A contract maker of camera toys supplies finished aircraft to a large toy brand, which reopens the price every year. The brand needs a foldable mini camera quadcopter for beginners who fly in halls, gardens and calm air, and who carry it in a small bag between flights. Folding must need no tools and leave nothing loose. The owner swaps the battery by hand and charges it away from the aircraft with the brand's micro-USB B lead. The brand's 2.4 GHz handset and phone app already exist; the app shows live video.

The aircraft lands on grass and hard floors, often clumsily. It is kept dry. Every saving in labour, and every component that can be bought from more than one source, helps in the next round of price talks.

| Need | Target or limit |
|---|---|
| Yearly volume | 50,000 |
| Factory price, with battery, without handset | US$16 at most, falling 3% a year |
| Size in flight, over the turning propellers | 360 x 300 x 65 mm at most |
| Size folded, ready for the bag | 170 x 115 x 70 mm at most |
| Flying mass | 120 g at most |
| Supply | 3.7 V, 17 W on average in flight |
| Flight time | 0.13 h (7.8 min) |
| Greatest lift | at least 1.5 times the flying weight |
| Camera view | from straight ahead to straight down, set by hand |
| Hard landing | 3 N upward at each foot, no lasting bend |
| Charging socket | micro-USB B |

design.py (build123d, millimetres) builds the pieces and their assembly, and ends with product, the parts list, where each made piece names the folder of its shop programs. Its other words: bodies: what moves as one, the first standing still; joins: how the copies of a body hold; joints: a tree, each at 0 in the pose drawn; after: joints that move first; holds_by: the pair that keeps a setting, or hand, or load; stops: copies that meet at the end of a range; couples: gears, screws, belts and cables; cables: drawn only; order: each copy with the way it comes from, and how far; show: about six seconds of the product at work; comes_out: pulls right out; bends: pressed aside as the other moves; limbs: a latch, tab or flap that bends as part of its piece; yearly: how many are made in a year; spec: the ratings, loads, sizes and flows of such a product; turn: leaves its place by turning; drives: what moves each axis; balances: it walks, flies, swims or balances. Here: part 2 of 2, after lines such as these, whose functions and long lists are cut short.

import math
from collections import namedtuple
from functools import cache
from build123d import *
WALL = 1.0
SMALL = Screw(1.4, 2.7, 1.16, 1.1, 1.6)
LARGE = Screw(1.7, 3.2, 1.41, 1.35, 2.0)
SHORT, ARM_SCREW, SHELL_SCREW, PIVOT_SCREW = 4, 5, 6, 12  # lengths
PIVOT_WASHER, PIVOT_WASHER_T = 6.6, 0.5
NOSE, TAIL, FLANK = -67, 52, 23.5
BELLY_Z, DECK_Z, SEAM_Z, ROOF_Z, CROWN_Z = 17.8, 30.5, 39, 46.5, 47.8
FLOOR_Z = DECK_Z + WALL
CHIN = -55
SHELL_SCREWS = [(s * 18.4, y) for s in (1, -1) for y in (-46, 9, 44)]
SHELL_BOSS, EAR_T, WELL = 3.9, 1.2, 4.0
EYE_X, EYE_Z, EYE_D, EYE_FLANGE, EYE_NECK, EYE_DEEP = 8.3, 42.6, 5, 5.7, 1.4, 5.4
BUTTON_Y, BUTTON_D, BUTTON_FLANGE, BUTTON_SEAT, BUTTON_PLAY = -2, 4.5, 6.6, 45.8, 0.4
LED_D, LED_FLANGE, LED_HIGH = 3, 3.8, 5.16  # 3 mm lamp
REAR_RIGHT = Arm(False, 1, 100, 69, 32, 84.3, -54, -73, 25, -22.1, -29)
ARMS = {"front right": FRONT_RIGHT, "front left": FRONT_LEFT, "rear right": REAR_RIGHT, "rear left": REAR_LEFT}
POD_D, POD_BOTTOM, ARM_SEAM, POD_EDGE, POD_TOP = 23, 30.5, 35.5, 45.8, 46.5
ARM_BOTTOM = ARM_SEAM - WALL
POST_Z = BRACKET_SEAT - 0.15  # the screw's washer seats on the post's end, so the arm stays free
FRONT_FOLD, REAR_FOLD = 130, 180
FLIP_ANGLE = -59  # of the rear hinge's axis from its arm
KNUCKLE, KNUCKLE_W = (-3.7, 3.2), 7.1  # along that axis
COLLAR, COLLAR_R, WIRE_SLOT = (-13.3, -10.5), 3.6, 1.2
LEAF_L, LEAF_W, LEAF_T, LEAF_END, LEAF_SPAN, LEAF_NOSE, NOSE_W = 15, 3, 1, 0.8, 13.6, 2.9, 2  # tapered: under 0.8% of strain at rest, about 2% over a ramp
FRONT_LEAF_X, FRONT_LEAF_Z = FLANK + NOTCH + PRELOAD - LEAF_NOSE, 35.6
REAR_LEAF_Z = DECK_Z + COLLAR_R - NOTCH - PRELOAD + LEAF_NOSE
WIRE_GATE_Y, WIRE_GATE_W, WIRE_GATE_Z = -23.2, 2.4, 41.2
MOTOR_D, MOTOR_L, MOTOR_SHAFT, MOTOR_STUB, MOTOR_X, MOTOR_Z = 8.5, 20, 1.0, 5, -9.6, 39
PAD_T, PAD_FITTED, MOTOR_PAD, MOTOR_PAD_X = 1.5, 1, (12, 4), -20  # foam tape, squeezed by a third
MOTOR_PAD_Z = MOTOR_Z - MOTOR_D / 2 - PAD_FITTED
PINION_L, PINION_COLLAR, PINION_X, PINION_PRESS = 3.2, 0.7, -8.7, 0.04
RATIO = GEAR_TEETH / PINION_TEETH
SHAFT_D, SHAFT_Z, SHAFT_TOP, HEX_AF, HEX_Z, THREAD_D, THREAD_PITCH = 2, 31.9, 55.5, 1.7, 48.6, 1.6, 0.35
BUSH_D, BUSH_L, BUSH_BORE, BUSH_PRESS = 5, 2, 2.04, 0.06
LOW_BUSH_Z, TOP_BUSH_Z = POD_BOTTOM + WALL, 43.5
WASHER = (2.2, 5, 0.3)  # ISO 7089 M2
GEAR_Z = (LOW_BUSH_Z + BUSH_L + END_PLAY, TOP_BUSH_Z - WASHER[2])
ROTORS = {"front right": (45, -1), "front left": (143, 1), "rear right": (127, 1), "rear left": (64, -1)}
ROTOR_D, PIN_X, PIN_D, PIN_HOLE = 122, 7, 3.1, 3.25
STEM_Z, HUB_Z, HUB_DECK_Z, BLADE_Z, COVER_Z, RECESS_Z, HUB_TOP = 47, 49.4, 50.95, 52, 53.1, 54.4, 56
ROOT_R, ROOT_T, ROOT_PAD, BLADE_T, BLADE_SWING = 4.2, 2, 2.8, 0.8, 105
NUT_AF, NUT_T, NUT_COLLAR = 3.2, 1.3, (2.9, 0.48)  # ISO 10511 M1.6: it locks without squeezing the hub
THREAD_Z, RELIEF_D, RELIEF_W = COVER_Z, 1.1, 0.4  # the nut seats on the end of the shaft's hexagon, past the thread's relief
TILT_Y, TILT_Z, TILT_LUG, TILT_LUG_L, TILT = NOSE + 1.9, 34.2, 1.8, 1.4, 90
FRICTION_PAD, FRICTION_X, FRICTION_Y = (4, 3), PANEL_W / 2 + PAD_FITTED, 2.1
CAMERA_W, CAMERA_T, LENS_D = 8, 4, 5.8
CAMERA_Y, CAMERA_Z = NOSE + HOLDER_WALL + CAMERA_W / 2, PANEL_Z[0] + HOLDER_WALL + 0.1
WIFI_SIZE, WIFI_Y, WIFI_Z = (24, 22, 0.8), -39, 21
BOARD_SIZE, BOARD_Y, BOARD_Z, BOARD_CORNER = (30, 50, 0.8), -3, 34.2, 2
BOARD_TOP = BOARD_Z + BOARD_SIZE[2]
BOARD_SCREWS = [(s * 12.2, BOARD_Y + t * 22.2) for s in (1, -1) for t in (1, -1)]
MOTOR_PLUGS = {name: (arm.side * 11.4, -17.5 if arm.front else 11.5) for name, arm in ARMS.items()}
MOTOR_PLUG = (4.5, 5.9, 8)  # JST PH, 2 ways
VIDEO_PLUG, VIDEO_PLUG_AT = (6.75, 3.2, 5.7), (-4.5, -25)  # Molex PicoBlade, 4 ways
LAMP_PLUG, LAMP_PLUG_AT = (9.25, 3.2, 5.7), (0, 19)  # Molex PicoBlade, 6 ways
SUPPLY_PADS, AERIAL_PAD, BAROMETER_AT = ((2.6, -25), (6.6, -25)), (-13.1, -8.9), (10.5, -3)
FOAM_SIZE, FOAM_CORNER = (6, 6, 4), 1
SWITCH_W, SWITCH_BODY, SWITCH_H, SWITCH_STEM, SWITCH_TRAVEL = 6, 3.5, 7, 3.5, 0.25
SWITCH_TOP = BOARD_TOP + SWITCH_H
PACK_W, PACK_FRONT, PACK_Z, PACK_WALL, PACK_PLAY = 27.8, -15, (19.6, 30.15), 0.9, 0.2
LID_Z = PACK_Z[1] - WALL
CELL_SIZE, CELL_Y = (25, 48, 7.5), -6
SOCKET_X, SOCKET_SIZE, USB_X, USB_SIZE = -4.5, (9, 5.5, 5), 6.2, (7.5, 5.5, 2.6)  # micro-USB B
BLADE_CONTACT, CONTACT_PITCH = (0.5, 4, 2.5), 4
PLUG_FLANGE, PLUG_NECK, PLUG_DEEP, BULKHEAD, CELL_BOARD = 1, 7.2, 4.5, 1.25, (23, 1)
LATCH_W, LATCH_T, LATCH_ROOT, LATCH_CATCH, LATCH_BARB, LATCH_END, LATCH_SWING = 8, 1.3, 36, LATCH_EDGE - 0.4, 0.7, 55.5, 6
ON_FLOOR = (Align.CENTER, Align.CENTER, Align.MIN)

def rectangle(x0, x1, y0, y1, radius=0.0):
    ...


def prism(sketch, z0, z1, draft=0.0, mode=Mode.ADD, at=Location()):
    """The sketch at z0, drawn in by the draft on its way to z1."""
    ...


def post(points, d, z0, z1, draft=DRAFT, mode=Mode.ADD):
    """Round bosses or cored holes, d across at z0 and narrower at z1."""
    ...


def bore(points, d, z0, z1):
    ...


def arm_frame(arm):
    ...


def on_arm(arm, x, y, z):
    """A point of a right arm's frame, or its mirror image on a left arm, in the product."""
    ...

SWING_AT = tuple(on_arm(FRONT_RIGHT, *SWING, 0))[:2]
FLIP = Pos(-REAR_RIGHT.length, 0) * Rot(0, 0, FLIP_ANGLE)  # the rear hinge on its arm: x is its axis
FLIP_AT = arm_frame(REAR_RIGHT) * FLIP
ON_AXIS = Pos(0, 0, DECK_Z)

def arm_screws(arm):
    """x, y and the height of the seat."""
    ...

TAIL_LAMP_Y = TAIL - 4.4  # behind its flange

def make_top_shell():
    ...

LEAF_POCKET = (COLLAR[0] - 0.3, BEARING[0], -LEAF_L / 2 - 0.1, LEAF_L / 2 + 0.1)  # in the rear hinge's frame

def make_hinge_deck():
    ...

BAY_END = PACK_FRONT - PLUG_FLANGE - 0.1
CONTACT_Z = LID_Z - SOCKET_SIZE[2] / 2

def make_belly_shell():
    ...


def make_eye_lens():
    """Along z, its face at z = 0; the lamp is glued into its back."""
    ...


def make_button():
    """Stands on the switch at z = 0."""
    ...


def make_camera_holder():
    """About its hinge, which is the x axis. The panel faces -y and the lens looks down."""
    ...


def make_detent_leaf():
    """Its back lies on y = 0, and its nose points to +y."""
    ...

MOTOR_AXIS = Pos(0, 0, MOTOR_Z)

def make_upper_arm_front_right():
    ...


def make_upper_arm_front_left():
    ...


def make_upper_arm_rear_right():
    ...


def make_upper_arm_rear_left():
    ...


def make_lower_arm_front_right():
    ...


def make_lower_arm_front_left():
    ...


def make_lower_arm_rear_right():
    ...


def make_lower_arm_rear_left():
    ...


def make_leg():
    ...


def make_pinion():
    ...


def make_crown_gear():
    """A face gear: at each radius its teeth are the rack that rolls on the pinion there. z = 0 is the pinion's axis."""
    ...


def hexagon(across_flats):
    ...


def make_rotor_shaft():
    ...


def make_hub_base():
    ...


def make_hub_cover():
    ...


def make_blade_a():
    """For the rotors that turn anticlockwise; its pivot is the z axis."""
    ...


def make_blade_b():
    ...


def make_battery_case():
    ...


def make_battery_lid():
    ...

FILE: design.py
# Flight board and foam pads

def make_flight_board():
    with BuildPart() as part:
        with BuildSketch():
            RectangleRounded(*BOARD_SIZE[:2], BOARD_CORNER)
        extrude(amount=BOARD_SIZE[2])
        bore([(x, y - BOARD_Y) for x, y in BOARD_SCREWS], SMALL.clear, 0, BOARD_SIZE[2])
    return part.part


def foam_pad(wide, long, thick):
    with BuildPart() as part:
        with BuildSketch():
            RectangleRounded(wide, long, FOAM_CORNER)
        extrude(amount=thick)
    return part.part


def make_barometer_pad():
    return foam_pad(*FOAM_SIZE)


def make_motor_pad():
    """Presses the motor into its cradle, and keeps it from turning."""
    return foam_pad(*MOTOR_PAD, PAD_T)


def make_friction_pad():
    """Rubs on the camera holder's side."""
    return foam_pad(*FRICTION_PAD, PAD_T)


# Bought parts

def make_screw(size, length, washer=0.0):
    point = 0.8 * size.d
    with BuildPart() as part:
        with BuildSketch(Plane.XZ):
            Polygon((0, -length), (0.15, -length), (size.d / 2, point - length), (size.d / 2, 0), (size.head / 2, 0), (size.head / 2, 0.58 * size.high),
                    (0.35 * size.head, size.high), (0, size.high), align=None)
        revolve(axis=Axis.Z)
        if washer:
            Cylinder(washer / 2, PIVOT_WASHER_T, align=ON_FLOOR)
        with Locations((0, 0, size.high)):
            for angle in (0, 90):
                Box(0.55 * size.head, 0.25 * size.d, size.high, rotation=(0, 0, angle), mode=Mode.SUBTRACT)
    return part.part


def make_ring(inside, outside, length, edge=0.0):
    with BuildPart() as part:
        Cylinder(outside / 2, length, align=ON_FLOOR)
        bore([(0, 0)], inside, 0, length)
        if edge:
            chamfer(part.edges().filter_by(GeomType.CIRCLE), edge)
    return part.part


def make_hub_nut():
    with BuildPart() as part:
        prism(hexagon(NUT_AF), 0, NUT_T)
        post([(0, 0)], NUT_COLLAR[0], NUT_T, NUT_T + NUT_COLLAR[1], 12)
        bore([(0, 0)], THREAD_D, 0, 2 * NUT_T)
    return part.part


def make_motor_can():
    with BuildPart() as part:
        post([(0, 0)], MOTOR_D, -MOTOR_L, 0, 0)
        fillet(part.edges().group_by(Axis.Z)[-1], 0.4)
        post([(0, 0)], 3, 0, 0.5, 0)  # nose of the front bearing
        bore([(0, 0)], MOTOR_D - 1, -MOTOR_L, 0.4 - MOTOR_L)
        bore([(0, 0)], MOTOR_SHAFT + 0.06, 2 - MOTOR_L, 1)
    return part.part


def make_motor_shaft():
    with BuildPart() as part:
        post([(0, 0)], MOTOR_SHAFT, 3 - MOTOR_L, MOTOR_STUB, 0)
        chamfer(part.edges().group_by(Axis.Z)[-1], 0.1)
    return part.part


def make_lamp():
    with BuildPart() as part:
        post([(0, 0)], LED_D, 0, LED_HIGH, 0)
        fillet(part.edges().group_by(Axis.Z)[-1], LED_D / 2 - 0.15)
        post([(0, 0)], LED_FLANGE, 0, 1, 0)
        with Locations((1.25, 0, -2), (-1.25, 0, -2)):
            Box(0.5, 0.5, 4)
    return part.part


def make_switch_body():
    with BuildPart() as part:
        Box(SWITCH_W, SWITCH_W, SWITCH_BODY, align=ON_FLOOR)
        with GridLocations(7.5, 4.5, 2, 2):
            Box(1.5, 0.7, 0.3, align=ON_FLOOR)
        bore([(0, 0)], SWITCH_STEM + 0.2, SWITCH_BODY - 0.8 - SWITCH_TRAVEL, SWITCH_BODY)
    return part.part


def make_switch_stem():
    with BuildPart() as part:
        post([(0, 0)], SWITCH_STEM, SWITCH_BODY - 0.8, SWITCH_H, 0)
        chamfer(part.edges().group_by(Axis.Z)[-1], 0.15)
    return part.part


def make_plug(size):
    """A shrouded header with its keyed plug in it."""
    with BuildPart() as part:
        Box(*size[:2], 0.75 * size[2], align=ON_FLOOR)
        Box(size[0] - 1, size[1] - 1, size[2], align=ON_FLOOR)
    return part.part


def make_camera():
    """Looks down from z = 0."""
    with BuildPart() as part:
        Box(CAMERA_W, CAMERA_W, CAMERA_T, align=ON_FLOOR)
        post([(0, 0)], LENS_D, 0, -1.25, 0)
        post([(0, 0)], 3, -1.25, -0.85, 45, Mode.SUBTRACT)
    return part.part


def make_wifi_module():
    with BuildPart() as part:
        Box(*WIFI_SIZE, align=ON_FLOOR)
        prism(rectangle(-3, 10, -8, 6, 0.5), WIFI_SIZE[2], 2.6)  # shield
        prism(rectangle(-11, -4, -10.5, -7), WIFI_SIZE[2], 2)  # socket of the camera's tail
        prism(rectangle(-9, -3.5, 3, 6.5), WIFI_SIZE[2], 3.5)  # socket of the lead
    return part.part


def make_cell():
    with BuildPart() as part:
        Box(*CELL_SIZE, align=(Align.CENTER, Align.MIN, Align.MIN))
        fillet(part.edges().filter_by(Axis.Y), 2)
    return part.part


def contact_blades(y0, y1, play, mode):
    for s in (1, -1):
        x, half = s * CONTACT_PITCH / 2, BLADE_CONTACT[0] / 2 + play
        prism(rectangle(x - half, x + half, y0, y1), -BLADE_CONTACT[2] / 2 - play, BLADE_CONTACT[2] / 2 + play, mode=mode)


def make_cell_board():
    """Protection and charger at the cell's end. The mouth of its power socket is the origin."""
    (w, deep, h), (usb_w, _, usb_h) = SOCKET_SIZE, USB_SIZE
    usb, floor = USB_X - SOCKET_X, PACK_Z[0] + PACK_WALL - CONTACT_Z
    with BuildPart() as part:
        prism(rectangle(-w / 2, w / 2, 0, deep), -h / 2, h / 2)
        prism(rectangle(usb - usb_w / 2, usb + usb_w / 2, 0, deep), h / 2 - usb_h, h / 2)
        prism(rectangle(usb - 3.45, usb + 3.45, 0, 4), h / 2 - usb_h + 0.35, h / 2 - 0.4, mode=Mode.SUBTRACT)
        prism(rectangle(-CELL_BOARD[0] / 2 - SOCKET_X, CELL_BOARD[0] / 2 - SOCKET_X, deep, deep + CELL_BOARD[1]), floor, h / 2)
        prism(rectangle(-9 - SOCKET_X, 9 - SOCKET_X, deep + 1, CELL_Y - PACK_FRONT), -2, -1)  # carrier, taped to the cell
        contact_blades(0, BLADE_CONTACT[1] + 0.5, 0, Mode.SUBTRACT)
    return part.part


def make_battery_plug():
    """Its flanges straddle the bulkhead, and the deck keeps it down. The origin is the mouth of the pack's socket."""
    (w, _, h), top = SOCKET_SIZE, DECK_Z - CONTACT_Z - 0.15
    with BuildPart() as part:
        prism(rectangle(-PLUG_NECK / 2, PLUG_NECK / 2, -4, -0.5), -h / 2, top)
        for y0, y1 in ((-PLUG_FLANGE, -0.05), (-PLUG_DEEP, BAY_END - BULKHEAD - PACK_FRONT - 0.05)):
            prism(rectangle(-w / 2 - 0.5, w / 2 + 0.5, y0, y1), -h / 2, top)
        contact_blades(-0.1, BLADE_CONTACT[1], 0, Mode.ADD)
    return part.part


# Places

def rotor_frame(name):
    arm = ARMS[name]
    return Pos(arm.side * arm.x, arm.y, BLADE_Z) * Rot(0, 0, ROTORS[name][0])


def blade_frames(turning=None):
    return [rotor_frame(name) * Rot(0, 0, a) * Pos(PIN_X, 0) for name in ARMS if turning in (None, ROTORS[name][1]) for a in (0, 180)]


def flip_axis(side):
    """A point of a rear hinge, and the direction about which its arm folds."""
    at, along = (FLIP_AT * ON_AXIS).position, Plane(FLIP_AT).x_dir
    return Vector(side * at.X, at.Y, at.Z), Vector(-along.X, -side * along.Y, 0)


def rear_leaf_frame(side):
    at = (FLIP_AT * Pos(sum(LEAF_POCKET[:2]) / 2, 0, REAR_LEAF_Z)).position
    return Pos(side * at.X, at.Y, at.Z) * Rot(0, 0, 90 + side * (REAR_RIGHT.heading + FLIP_ANGLE)) * Rot(-90, 0, 0)


FRAMES = [arm_frame(arm) for arm in ARMS.values()]
ALONG_ARM, FROM_BELOW = Rot(0, 90, 0), Rot(180, 0, 0)
TILT_AT = Pos(0, TILT_Y, TILT_Z)
SOCKET_AT = Pos(SOCKET_X, PACK_FRONT, CONTACT_Z)
LENS_Y = NOSE + 0.45

if __name__ == "__main__":
    leg, leaf, pinion, gear, shaft = make_leg(), make_detent_leaf(), make_pinion(), make_crown_gear(), make_rotor_shaft()
    hub, cover, blade_a, blade_b, lens, lamp = make_hub_base(), make_hub_cover(), make_blade_a(), make_blade_b(), make_eye_lens(), make_lamp()
    can, motor_shaft, bush, washer, nut = make_motor_can(), make_motor_shaft(), make_ring(BUSH_BORE, BUSH_D, BUSH_L, 0.15), make_ring(*WASHER), make_hub_nut()
    short_screw, arm_screw, shell_screw = make_screw(SMALL, SHORT), make_screw(SMALL, ARM_SCREW), make_screw(LARGE, SHELL_SCREW)
    pivot_screw, motor_plug, motor_pad, friction_pad = make_screw(LARGE, PIVOT_SCREW, PIVOT_WASHER), make_plug(MOTOR_PLUG), make_motor_pad(), make_friction_pad()
    assembly = Compound(children=[
        Location() * make_hinge_deck(),  # Hinge deck-1
        Location() * make_top_shell(),  # Top shell-1
        Location() * make_belly_shell(),  # Belly shell-1
        *[Pos(x, y, DECK_Z - EAR_T) * FROM_BELOW * shell_screw for x, y in SHELL_SCREWS],  # Shell screw
        *[Pos(s * EYE_X, LENS_Y, EYE_Z) * Rot(-90, 0, 0) * lens for s in (1, -1)],  # Eye lens
        *[Pos(s * EYE_X, LENS_Y + EYE_DEEP + 1, EYE_Z) * Rot(90, 0, 0) * lamp for s in (1, -1)],  # Head lamp
        Pos(0, TAIL_LAMP_Y, SEAM_Z) * Rot(-90, 0, 0) * lamp,  # Tail lamp-1
        TILT_AT * make_camera_holder(),  # Camera holder-1
        *[Pos(s * FRICTION_X, TILT_Y + FRICTION_Y + FRICTION_PAD[1] / 2, FLOOR_Z + 0.1 + FRICTION_PAD[0] / 2) * Rot(0, -90 * s, 0) * friction_pad for s in (1, -1)],  # Friction pad
        Pos(0, CAMERA_Y, CAMERA_Z) * make_camera(),  # Camera-1
        Pos(0, WIFI_Y, WIFI_Z) * make_wifi_module(),  # WiFi module-1
        Pos(0, BOARD_Y, BOARD_Z) * make_flight_board(),  # Flight board-1
        *[Pos(x, y, BOARD_TOP) * short_screw for x, y in BOARD_SCREWS],  # Board screw
        Pos(*BAROMETER_AT, BOARD_TOP) * make_barometer_pad(),  # Barometer pad-1
        *[Pos(x, y, BOARD_TOP) * motor_plug for x, y in MOTOR_PLUGS.values()],  # Motor plug
        Pos(*VIDEO_PLUG_AT, BOARD_TOP) * make_plug(VIDEO_PLUG),  # Video plug-1
        Pos(*LAMP_PLUG_AT, BOARD_TOP) * make_plug(LAMP_PLUG),  # Lamp plug-1
        Pos(0, BUTTON_Y, BOARD_TOP) * make_switch_body(),  # Switch body-1
        Pos(0, BUTTON_Y, BOARD_TOP) * make_switch_stem(),  # Switch stem-1
        Pos(0, BUTTON_Y, SWITCH_TOP) * make_button(),  # Button-1
        Location() * make_battery_case(),  # Battery case-1
        Location() * make_battery_lid(),  # Battery lid-1
        Pos(0, CELL_Y, PACK_Z[0] + PACK_WALL) * make_cell(),  # Cell-1
        SOCKET_AT * make_cell_board(),  # Cell board-1
        SOCKET_AT * make_battery_plug(),  # Battery plug-1
        *[Pos(s * FRONT_LEAF_X, SWING_AT[1], FRONT_LEAF_Z + LEAF_W / 2) * Rot(0, 0, -90 * s) * leaf for s in (1, -1)],  # Detent leaf
        *[rear_leaf_frame(s) * leaf for s in (1, -1)],  # Detent leaf
        *[Pos(s * SWING_AT[0], SWING_AT[1], POST_Z) * FROM_BELOW * pivot_screw for s in (1, -1)],  # Pivot screw
        FRAMES[0] * make_upper_arm_front_right(),  # Upper arm front right-1
        FRAMES[1] * make_upper_arm_front_left(),  # Upper arm front left-1
        FRAMES[2] * make_upper_arm_rear_right(),  # Upper arm rear right-1
        FRAMES[3] * make_upper_arm_rear_left(),  # Upper arm rear left-1
        FRAMES[0] * make_lower_arm_front_right(),  # Lower arm front right-1
        FRAMES[1] * make_lower_arm_front_left(),  # Lower arm front left-1
        FRAMES[2] * make_lower_arm_rear_right(),  # Lower arm rear right-1
        FRAMES[3] * make_lower_arm_rear_left(),  # Lower arm rear left-1
        *[Pos(on_arm(arm, *screw)) * FROM_BELOW * arm_screw for arm in ARMS.values() for screw in arm_screws(arm)],  # Arm screw
        *[frame * leg for frame in FRAMES],  # Leg
        *[frame * Pos(MOTOR_X, 0, MOTOR_Z) * ALONG_ARM * can for frame in FRAMES],  # Motor
        *[frame * Pos(MOTOR_X, 0, MOTOR_Z) * ALONG_ARM * motor_shaft for frame in FRAMES],  # Motor shaft
        *[frame * Pos(MOTOR_PAD_X, 0, MOTOR_PAD_Z) * motor_pad for frame in FRAMES],  # Motor pad
        *[frame * Pos(PINION_X, 0, MOTOR_Z) * ALONG_ARM * pinion for frame in FRAMES],  # Pinion
        *[frame * MOTOR_AXIS * gear for frame in FRAMES],  # Crown gear
        *[frame * Pos(0, 0, TOP_BUSH_Z) * bush for frame in FRAMES],  # Upper bush
        *[frame * Pos(0, 0, LOW_BUSH_Z) * bush for frame in FRAMES],  # Lower bush
        *[frame * Pos(0, 0, GEAR_Z[1]) * washer for frame in FRAMES],  # Thrust washer
        *[rotor_frame(name) * Pos(0, 0, SHAFT_Z - BLADE_Z) * shaft for name in ARMS],  # Rotor shaft
        *[rotor_frame(name) * hub for name in ARMS],  # Hub base
        *[rotor_frame(name) * cover for name in ARMS],  # Hub cover
        *[rotor_frame(name) * Pos(0, 0, COVER_Z - BLADE_Z) * nut for name in ARMS],  # Hub nut
        *[frame * Pos(0, 0, RECESS_Z - BLADE_Z) * short_screw for frame in blade_frames()],  # Hub screw
        *[frame * blade_a for frame in blade_frames(1)],  # Propeller blade A
        *[frame * blade_b for frame in blade_frames(-1)],  # Propeller blade B
    ])

WHITE, BLACK = "#f1f0ee plastic", "#26272b plastic"
UP, DOWN = [0, 0, 1], [0, 0, -1]
MOTOR_UNIT = "coreless motor 8.5 x 20, shaft 1, 3.7 V, 39000 rpm, 1.8 A"
SWITCH_UNIT = "tactile switch 6 x 6 x 7, surface mount, 1.6 N"
CELL_UNIT = "lithium polymer battery 752548, 3.7 V, 0.85 Ah, 25 C, with protection, thermistor and micro-USB charger"
BUSH = {"bought": "sintered bronze bush 2 x 5 x 2", "material": "sintered bronze", "finish": "bronze", "grams": 0.21}
NUMBERED = list(enumerate(ARMS, 1))


def made(name, material, finish, **more):
    return {name: {"folder": name.lower().replace(" ", "_"), "material": material, "finish": finish, **more}}


def copies(name, first, count):
    return [f"{name}-{first + k}" for k in range(count)]


def blades(name):
    turning = ROTORS[name][1]
    before = [other for other in ARMS if ROTORS[other][1] == turning].index(name)
    return copies("Propeller blade " + "AB"[turning < 0], 2 * before + 1, 2)


def outward(name):
    return Plane(arm_frame(ARMS[name])).x_dir


def feathered(*names):
    """Turns rotors until their blades lie along their arms."""
    return {f"{name} rotor": (arm_frame(ARMS[name]).orientation.Z - ROTORS[name][0] + 90) % 180 - 90 for name in names}


def cable(d, finish, points):
    """Through (body, point), each passed on the way from the one before to the one after."""
    at = [Vector(p) for _, p in points]
    ways = [(at[min(k + 1, len(at) - 1)] - at[k]).normalized() if not k else (at[k] - at[k - 1]).normalized() if k == len(at) - 1
            else ((at[k + 1] - at[k]).normalized() + (at[k] - at[k - 1]).normalized()).normalized() for k in range(len(at))]
    return {"d": d, "finish": finish, "through": [[body, list(p), list(way)] for (body, _), p, way in zip(points, at, ways)]}


def motor_lead(name, k):
    """One of a motor's two leads (k is 1 or -1): along the beam, through the hinge, round a slack loop, into its plug."""
    arm, (x, y), top = ARMS[name], MOTOR_PLUGS[name], BOARD_TOP + MOTOR_PLUG[2]
    s, lift, end = arm.side, 0.45 * k, MOTOR_X - MOTOR_L
    beam = [(end + 0.3, 0, MOTOR_Z + lift), (end - 4, 0, MOTOR_Z + lift), (arm.root_screw + 14, -2.5, MOTOR_Z + lift)]
    if arm.front:
        z = SEAM_Z + 1.1 + lift
        on_beam = [on_arm(arm, *p) for p in [*beam, (arm.root_screw + 3, -4, z), (arm.root_screw - 3.5, -3.6, z)]] + [(s * (FLANK + 1.8), WIRE_GATE_Y, z)]
        in_body = [(s * (FLANK - 2), WIRE_GATE_Y, z), (s * 19, WIRE_GATE_Y - 3, z), (s * 18.5, WIRE_GATE_Y - 9, z), (s * 15, WIRE_GATE_Y - 12.5, z), (s * 11.5, WIRE_GATE_Y - 9, z + 1), (x, y + k - 4, top + 2.2 + lift)]
    else:
        axis = lambda u, z: (FLIP * Pos(u, 0, z)).position
        z = DECK_Z - 0.05 + lift
        on_beam = [on_arm(arm, *p) for p in [*beam, (arm.root_screw + 2, -4, MOTOR_Z + lift), (arm.root_screw - 5, -3.6, MOTOR_Z + lift), axis(0.3 - lift, ARM_SEAM),
                                             axis(-1.2 - lift, z + 0.9), axis(KNUCKLE[0], z), axis(COLLAR[0], z)]]
        in_body = [on_arm(arm, *axis(COLLAR[0] - 3 + lift, DECK_Z + 1.6 + lift)), on_arm(arm, *axis(COLLAR[0] - 5 + lift, DECK_Z + 7)), (s * 11.5, 26, 42 + lift), (x, y + k + 4, top + 2.2 + lift)]
    pole = -k if arm.front else k  # plus is pin 1, which lies toward the board's nearer end
    colour = {(1, 1): "red", (1, -1): "blue", (-1, 1): "white", (-1, -1): "black"}[ROTORS[name][1], pole]
    return cable(0.8, colour + " plastic", [*((name + " arm", p) for p in on_beam), *(("body", p) for p in [*in_body, (x, y + k, top + 0.8), (x, y + k, top)])])


def lamp_leads(k):
    """The plus (1) or minus (-1) leads of the three lamps."""
    (x, y), top, finish = LAMP_PLUG_AT, BOARD_TOP + LAMP_PLUG[2], ("red" if k > 0 else "black") + " plastic"
    pin = lambda dx: [(x + dx + 0.625 * k, y, top + 1), (x + dx + 0.625 * k, y, top)]
    back = LENS_Y + EYE_DEEP + 5
    runs = [[(s * EYE_X + 1.25 * k, back, EYE_Z), (s * EYE_X + 1.25 * k, back + 4, EYE_Z), (s * 6 + 0.4 * k, -30, 44), (s * 6 + 0.4 * k, 8, 44), (s * 2.5 + 0.625 * k, y - 3, top + 3), *pin(s * 2.5)] for s in (1, -1)]
    runs.append([(1.25 * k, TAIL_LAMP_Y - 4, SEAM_Z), (1.25 * k, TAIL_LAMP_Y - 8, SEAM_Z), (0.625 * k, y + 4, top + 3), *pin(0)])
    return [cable(0.6, finish, [("body", p) for p in run]) for run in runs]


def supply_lead(k):
    x, y = SUPPLY_PADS[k > 0]
    return cable(1.6, ("red" if k > 0 else "black") + " rubber", [("body", p) for p in [
        (SOCKET_X + k * CONTACT_PITCH / 2, PACK_FRONT - PLUG_DEEP, CONTACT_Z), (SOCKET_X + k * CONTACT_PITCH / 2 + 0.5, PACK_FRONT - 6.5 + 0.3 * k, CONTACT_Z - 0.3),
        (x - 3, y - 1 + 0.8 * k, CONTACT_Z - 1.5 * k), (x, y, DECK_Z + 0.5), (x, y, BOARD_Z)]])


def arm_steps(k, name):
    upper, lower, along = f"Upper arm {name}-1", f"Lower arm {name}-1", list(outward(name))
    return [
        {"group": f"{name} motor", "steps": [{"put": [f"Motor-{k}", f"Motor shaft-{k}"]}, {"put": [f"Pinion-{k}"], "from": along, "travel": 8}]},
        {"group": f"{name} spindle", "steps": [{"put": [f"Crown gear-{k}"]}, {"put": [f"Rotor shaft-{k}"], "from": UP, "travel": 15}, {"put": [f"Thrust washer-{k}"], "from": UP, "travel": 16}]},
        {"group": f"{name} cup", "steps": [{"put": [lower]}, {"put": [f"Lower bush-{k}", f"Motor pad-{k}"], "from": UP, "travel": 10}, {"put": [f"Leg-{k}"], "from": DOWN, "travel": 8}]},
        {"group": f"{name} arm", "steps": [
            {"put": [upper]}, {"put": [f"Upper bush-{k}"], "from": DOWN, "travel": 15}, {"put": [f"@{name} motor"], "from": DOWN, "travel": 15},
            {"put": [f"@{name} spindle"], "from": DOWN, "travel": 25}, {"put": [f"@{name} cup"], "from": DOWN, "travel": 15},
            {"put": copies("Arm screw", 3 * k - 2, 3), "from": DOWN, "travel": 12}]},
        {"group": f"{name} propeller", "steps": [
            {"put": [f"Hub base-{k}"]}, {"put": blades(name), "from": UP, "travel": 8}, {"put": [f"Hub cover-{k}"], "from": UP, "travel": 8},
            {"put": copies("Hub screw", 2 * k - 1, 2), "from": UP, "travel": 8}]}]


def fold_joint(name):
    arm, common = ARMS[name], {"name": f"{name} fold", "type": "hinge", "on": "body", "moves": f"{name} arm"}
    leaf = f"Detent leaf-{list(ARMS).index(name) + 1}"
    if arm.front:
        rear = name.replace("front", "rear")
        return {**common, "at": [arm.side * SWING_AT[0], SWING_AT[1], ARM_BOTTOM], "axis": [0, 0, arm.side], "range": [0, FRONT_FOLD], "lifted": True,
                "after": {**feathered(name, rear), f"{rear} fold": REAR_FOLD}, "holds_by": [leaf, f"Upper arm {name}-1"]}
    at, axis = flip_axis(arm.side)
    return {**common, "at": at, "axis": axis, "range": [0, REAR_FOLD], "lifted": True,
            "after": feathered(name, name.replace("rear", "front")), "holds_by": [leaf, f"Lower arm {name}-1"]}


def spin(turns):
    return {f"{name} rotor": 360 * turns * ROTORS[name][1] + feathered(name)[f"{name} rotor"] for name in ARMS}


product = {
    "name": "Foldable mini camera quadcopter",
    "yearly": 50000,
    "pieces": {
        **made("Top shell", "ABS", WHITE), **made("Hinge deck", "ABS", WHITE), **made("Belly shell", "ABS", WHITE),
        **{k: v for name in ARMS for half in ("Upper", "Lower") for k, v in made(f"{half} arm {name}", "ABS", WHITE).items()},
        **made("Leg", "ABS", WHITE), **made("Detent leaf", "acetal (POM)", WHITE, flexible=True),
        **made("Pinion", "acetal (POM)", WHITE), **made("Crown gear", "acetal (POM)", WHITE),
        **made("Rotor shaft", "cold-heading steel C10C", "nickel",
               threads=[{"male": True, "d": THREAD_D, "pitch": THREAD_PITCH, "from": [0, 0, SHAFT_TOP - SHAFT_Z], "to": [0, 0, THREAD_Z + RELIEF_W - SHAFT_Z]}]),
        **made("Hub base", "ABS", BLACK), **made("Hub cover", "ABS", BLACK), **made("Propeller blade A", "PP", BLACK), **made("Propeller blade B", "PP", BLACK),
        **made("Camera holder", "ABS", WHITE), **made("Eye lens", "PC", "#17181c plastic"), **made("Button", "ABS", BLACK),
        **made("Battery case", "ABS", WHITE), **made("Battery lid", "ABS", WHITE),
        **made("Flight board", "FR4", "blue"), **made("Barometer pad", "foam", "black foam"), **made("Motor pad", "foam", "black foam"), **made("Friction pad", "foam", "black foam"),
        "Motor": {"bought": MOTOR_UNIT, "material": "steel, nickel plated", "finish": "nickel", "grams": 4.85},
        "Motor shaft": {"bought": MOTOR_UNIT, "material": "stainless steel", "finish": "steel", "grams": 0.15},
        "Upper bush": BUSH, "Lower bush": BUSH,
        "Thrust washer": {"bought": "ISO7089 M2"},
        "Hub nut": {"bought": "ISO10511 M1.6", "finish": "blackened steel"},
        "Hub screw": {"bought": "TAPPING 1.4x4", "finish": "blackened steel"},
        "Board screw": {"bought": "TAPPING 1.4x4"},
        "Arm screw": {"bought": "TAPPING 1.4x5"},
        "Shell screw": {"bought": "TAPPING 1.7x6"},
        "Pivot screw": {"bought": "washer-head screw for plastics 1.7 x 12, washer 6.6", "material": "steel", "finish": "zinc steel", "grams": 0.35,
                        "threads": [{"male": True, "d": LARGE.d, "pitch": -0.765, "from": [0, 0, 0], "to": [0, 0, -PIVOT_SCREW]}]},
        "Head lamp": {"bought": "LED 3", "finish": "clear"},
        "Tail lamp": {"bought": "LED 3", "finish": "red plastic"},
        "Camera": {"bought": "camera head 8 x 8, 720p, fixed focus, on a flexible tail", "material": "plastic and glass", "finish": "black plastic", "grams": 0.4},
        "WiFi module": {"bought": "Wi-Fi video module 24 x 22, 2.4 GHz, 3.7 V, 0.9 W", "material": "FR4", "finish": "green", "grams": 1.8},
        "Motor plug": {"bought": "JST PH header and plug, 2 ways, 2 A", "material": "PA6", "finish": "white plastic", "grams": 0.17},
        "Video plug": {"bought": "Molex PicoBlade header and plug, 4 ways, 1 A", "material": "PA6", "finish": "white plastic", "grams": 0.12},
        "Lamp plug": {"bought": "Molex PicoBlade header and plug, 6 ways, 1 A", "material": "PA6", "finish": "white plastic", "grams": 0.16},
        "Switch body": {"bought": SWITCH_UNIT, "material": "pa6", "finish": "black plastic", "grams": 0.25},
        "Switch stem": {"bought": SWITCH_UNIT, "material": "pom", "finish": "grey plastic", "grams": 0.058},
        "Cell": {"bought": CELL_UNIT, "material": "cell in aluminium foil", "finish": "aluminium", "grams": 16.9},
        "Cell board": {"bought": CELL_UNIT, "material": "FR4", "finish": "green", "grams": 1.1},
        "Battery plug": {"bought": "blade battery connector, 2 poles, 10 A", "material": "PA6 and plated brass", "finish": "black plastic", "grams": 0.4},
    },
    "bodies": {
        "body": ["Hinge deck-1"],
        **{f"{name} arm": [f"Upper arm {name}-1", f"Lower arm {name}-1", *copies("Arm screw", 3 * k - 2, 3), *[f"Pivot screw-{k}"] * ARMS[name].front,
                           *(f"{piece}-{k}" for piece in ("Leg", "Motor", "Motor pad", "Upper bush", "Lower bush"))] for k, name in NUMBERED},
        **{f"{name} motor": [f"Motor shaft-{k}", f"Pinion-{k}"] for k, name in NUMBERED},
        **{f"{name} rotor": [*(f"{piece}-{k}" for piece in ("Rotor shaft", "Crown gear", "Thrust washer", "Hub base", "Hub cover", "Hub nut")),
                             *copies("Hub screw", 2 * k - 1, 2)] for k, name in NUMBERED},
        **{f"{name} blade {n}": [blade] for name in ARMS for n, blade in enumerate(blades(name), 1)},
        "camera": ["Camera holder-1", "Camera-1"],
        "button": ["Button-1", "Switch stem-1"],
        "battery": ["Battery case-1", "Battery lid-1", "Cell-1", "Cell board-1"],
    },

    # The lid is welded ultrasonically; its energy director melts away and isn't drawn
    "joins": [
        *(join for k, name in NUMBERED for join in (
            [f"Pinion-{k}", f"Motor shaft-{k}", "press"], [f"Crown gear-{k}", f"Rotor shaft-{k}", "press"], [f"Motor-{k}", f"Upper arm {name}-1", "press"],
            [f"Upper bush-{k}", f"Upper arm {name}-1", "press"], [f"Lower bush-{k}", f"Lower arm {name}-1", "press"],
            [f"Leg-{k}", f"Lower arm {name}-1", "glue"], [f"Motor pad-{k}", f"Lower arm {name}-1", "glue"])),
        *(join for k in (1, 2) for join in ([f"Eye lens-{k}", "Top shell-1", "glue"], [f"Head lamp-{k}", f"Eye lens-{k}", "glue"], [f"Friction pad-{k}", "Hinge deck-1", "glue"])),
        *([part, "Flight board-1", "solder"] for part in [*copies("Motor plug", 1, 4), "Video plug-1", "Lamp plug-1", "Switch body-1"]),
        ["Tail lamp-1", "Hinge deck-1", "glue"], ["Barometer pad-1", "Flight board-1", "glue"], ["Camera-1", "Camera holder-1", "glue"], ["WiFi module-1", "Belly shell-1", "glue"],
        ["Cell-1", "Battery case-1", "glue"], ["Battery lid-1", "Battery case-1", "weld"],
    ],
    "joints": [
        *(fold_joint(name) for name in ARMS),
        *({"name": f"{name} rotor", "type": "hinge", "on": f"{name} arm", "moves": f"{name} rotor", "at": rotor_frame(name).position, "axis": UP} for name in ARMS),
        *({"name": f"{name} motor", "type": "hinge", "on": f"{name} arm", "moves": f"{name} motor", "at": on_arm(arm, MOTOR_X, 0, MOTOR_Z), "axis": outward(name)}
          for name, arm in ARMS.items()),
        *({"name": f"{name} blade {n}", "type": "hinge", "on": f"{name} rotor", "moves": f"{name} blade {n}", "at": blade_frames()[2 * k + n - 3].position, "axis": UP,
           "range": [-BLADE_SWING, BLADE_SWING]} for k, name in NUMBERED for n in (1, 2)),
        {"name": "camera tilt", "type": "hinge", "on": "body", "moves": "camera", "at": TILT_AT.position, "axis": [-1, 0, 0], "range": [0, TILT],
         "holds_by": ["Friction pad-1", "Camera holder-1"]},
        {"name": "power button", "type": "slide", "on": "body", "moves": "button", "at": [0, BUTTON_Y, CROWN_Z], "axis": DOWN, "range": [0, SWITCH_TRAVEL],
         "holds_by": ["Switch body-1", "Switch stem-1"]},
        {"name": "battery", "type": "slide", "on": "body", "moves": "battery", "at": [0, TAIL, CONTACT_Z], "axis": [0, 1, 0], "range": [0, TAIL - PACK_FRONT + 2],
         "comes_out": True, "after": {"latch": LATCH_SWING}, "holds_by": ["Battery lid-1", "Hinge deck-1"]},
    ],
    "limbs": [{"name": "latch", "of": "Battery lid-1", "box": [[-LATCH_W / 2 - 0.5, LATCH_ROOT + 1, LID_Z - 0.5], [LATCH_W / 2 + 0.5, LATCH_END + 1, DECK_Z + 2]],
               "at": [0, LATCH_ROOT + 1, LID_Z + WALL / 2], "axis": [-1, 0, 0], "range": [0, LATCH_SWING]}],
    "stops": [
        *({"joint": f"front {side} fold", "at": at, "between": [f"Upper arm front {side}-1", "Hinge deck-1"]} for side in ("right", "left") for at in (0, FRONT_FOLD)),
        *({"joint": f"rear {side} fold", "at": at, "between": [f"Lower arm rear {side}-1", "Hinge deck-1"]} for side in ("right", "left") for at in (0, REAR_FOLD)),
        {"joint": "camera tilt", "at": 0, "between": ["Camera holder-1", "Top shell-1"]},
        {"joint": "camera tilt", "at": TILT, "between": ["Camera holder-1", "Hinge deck-1"]},
    ],
    "couples": [{"follows": f"{name} motor", "drive": f"{name} rotor", "ratio": -RATIO, "between": [f"Pinion-{k}", f"Crown gear-{k}"]} for k, name in NUMBERED],
    "bends": [[f"Detent leaf-{k}", f"{'Upper' if ARMS[name].front else 'Lower'} arm {name}-1"] for k, name in NUMBERED],
    "drives": [{"joint": f"{name} rotor", "by": [f"Motor-{k}", f"Motor shaft-{k}"], "rated": 0.0035, "peak": 0.005, "speed": 7300 * 6} for k, name in NUMBERED],
    "balances": True,
    # VBAT: the cell, 3.0 to 4.2 V, 8 A at most, through the blade connector and two 1.6 mm leads to J1. It feeds the motors and the video switch.
    # +3V0: regulator U5, 0.1 A, latched on by the button; it feeds controller, gyro, barometer and radio.
    # Motors: 1.8 A each from the low-side MOSFETs Q1 to Q4, through the plugs J2 to J5 and two 0.8 mm leads. The handset's stop cuts all four gates.
    # Seen from its shaft, a motor turns against its rotor seen from above. Front left and rear right take clockwise motors (red on pin 1, VBAT; blue on pin 2),
    # front right and rear left anticlockwise ones (white on pin 1; black on pin 2).
    # Video module: 0.25 A of switched VBAT and a serial line, through J6 and a four-way lead; the camera hangs on its flexible tail.
    # Lamps: 10 mA each, switched by Q5, through J7. Gyro, barometer and radio are on the board; the aerial is a 30 mm wire on J8.
    "cables": [
        *(motor_lead(name, k) for name in ARMS for k in (1, -1)),
        *(lead for k in (1, -1) for lead in [*lamp_leads(k), supply_lead(k)]),
        cable(1.3, "green plastic", [("body", p) for p in [(-6.2, WIFI_Y + 4.8, WIFI_Z + 3.5), (-6.2, WIFI_Y + 4.8, DECK_Z), (-5, -33, 39), (VIDEO_PLUG_AT[0], -29, 44),
                                                           (*VIDEO_PLUG_AT, BOARD_TOP + VIDEO_PLUG[2] + 1), (*VIDEO_PLUG_AT, BOARD_TOP + VIDEO_PLUG[2])]]),
        cable(0.3, "orange plastic", [("camera", (0, CAMERA_Y - 0.5, CAMERA_Z + CAMERA_T)), ("camera", (0, CAMERA_Y + 0.5, CAMERA_Z + CAMERA_T + 0.9)),
                                      *(("body", p) for p in [(0, CHIN - 2.2, TILT_Z + 2.3), (0, CHIN - 0.8, FLOOR_Z + 1.2), (0, CHIN + 1.4, FLOOR_Z + 0.6), (0, CHIN + 4.5, FLOOR_Z),
                                                              (-4, CHIN + 6, WIFI_Z + 6), (-7.5, WIFI_Y - 8.7, WIFI_Z + 2)])]),
        *(cable(1.6, colour + " rubber", [("battery", (x, y, CONTACT_Z - 3)) for y in (CELL_Y, PACK_FRONT + SOCKET_SIZE[1] + 1)]) for x, colour in ((7, "red"), (-7, "black"))),
        cable(0.6, "grey plastic", [("body", p) for p in [(*AERIAL_PAD, BOARD_TOP), (*AERIAL_PAD, 39), (-16.5, -4, 43.5), (-16.5, 16, 43.5)]]),
    ],
    "order": [
        *(step for k, name in NUMBERED for step in arm_steps(k, name)),
        {"group": "board", "steps": [{"put": ["Flight board-1"]}, {"put": ["Switch body-1", "Switch stem-1"], "from": UP, "travel": 10},
                                     {"put": [*copies("Motor plug", 1, 4), "Video plug-1", "Lamp plug-1", "Barometer pad-1"], "from": UP, "travel": 10}]},
        {"group": "camera", "steps": [{"put": ["Camera holder-1"]}, {"put": ["Camera-1"], "from": [0, 1, 0], "travel": 12}]},
        {"group": "top", "steps": [{"put": ["Top shell-1"]}, {"put": copies("Eye lens", 1, 2), "path": [[0, 4, 0], [0, 0, -15]]},
                                   {"put": copies("Head lamp", 1, 2), "path": [[0, 6, 0], [0, 0, -15]]}]},
        {"group": "belly", "steps": [{"put": ["Belly shell-1"]}, {"put": ["WiFi module-1", "Battery plug-1"], "from": UP, "travel": 15}]},
        {"group": "pack", "steps": [{"put": ["Battery case-1"]}, {"put": ["Cell-1", "Cell board-1"], "from": UP, "travel": 12}, {"put": ["Battery lid-1"], "from": UP, "travel": 6}]},
        {"put": ["Hinge deck-1"]},
        {"put": [*copies("Detent leaf", 1, 2), *copies("Friction pad", 1, 2)], "from": UP, "travel": 8},
        {"put": copies("Detent leaf", 3, 2), "from": DOWN, "travel": 10},
        *({"put": [f"@rear {name} arm"], "turn": dict(zip(("at", "axis"), flip_axis(side)), angle=150), "from": DOWN, "travel": 15} for name, side in (("right", 1), ("left", -1))),
        {"put": ["@belly"], "from": DOWN, "travel": 15},
        {"put": ["@front right arm"], "from": UP, "travel": 15},
        {"put": ["@front left arm"], "from": UP, "travel": 15},
        {"put": copies("Pivot screw", 1, 2), "from": DOWN, "travel": 12},
        {"put": ["@board"], "from": UP, "travel": 15},
        {"put": copies("Board screw", 1, 4), "from": UP, "travel": 12},
        {"put": ["@camera"], "from": UP, "travel": 12},
        {"put": ["Tail lamp-1", "Button-1"], "from": UP, "travel": 10},
        {"put": ["@top"], "from": UP, "travel": 20},  # after the supply leads are soldered and all other leads plugged, from above
        {"put": copies("Shell screw", 1, 6), "from": DOWN, "travel": 20},
        *({"put": [f"@{name} propeller"], "from": UP, "travel": 12} for name in ARMS),
        {"put": copies("Hub nut", 1, 4), "from": UP, "travel": 6},
        {"put": ["@pack"], "from": [0, 1, 0], "travel": 70},
    ],
    "show": [
        {"move": {"power button": SWITCH_TRAVEL}, "seconds": 0.2},
        {"move": {"power button": 0, "camera tilt": TILT}, "light": True, "seconds": 0.6},
        {"move": spin(6), "seconds": 2.4, "steady": True},
        {"move": {"camera tilt": 0}, "seconds": 0.4},
        {"move": {"rear right fold": REAR_FOLD, "rear left fold": REAR_FOLD}, "seconds": 1.2},
        {"move": {"front right fold": FRONT_FOLD, "front left fold": FRONT_FOLD}, "seconds": 1.2},
    ],
    "spec": {"grams": 105, "volts": 3.7, "watts": 17, "run_hours": 0.13},
}
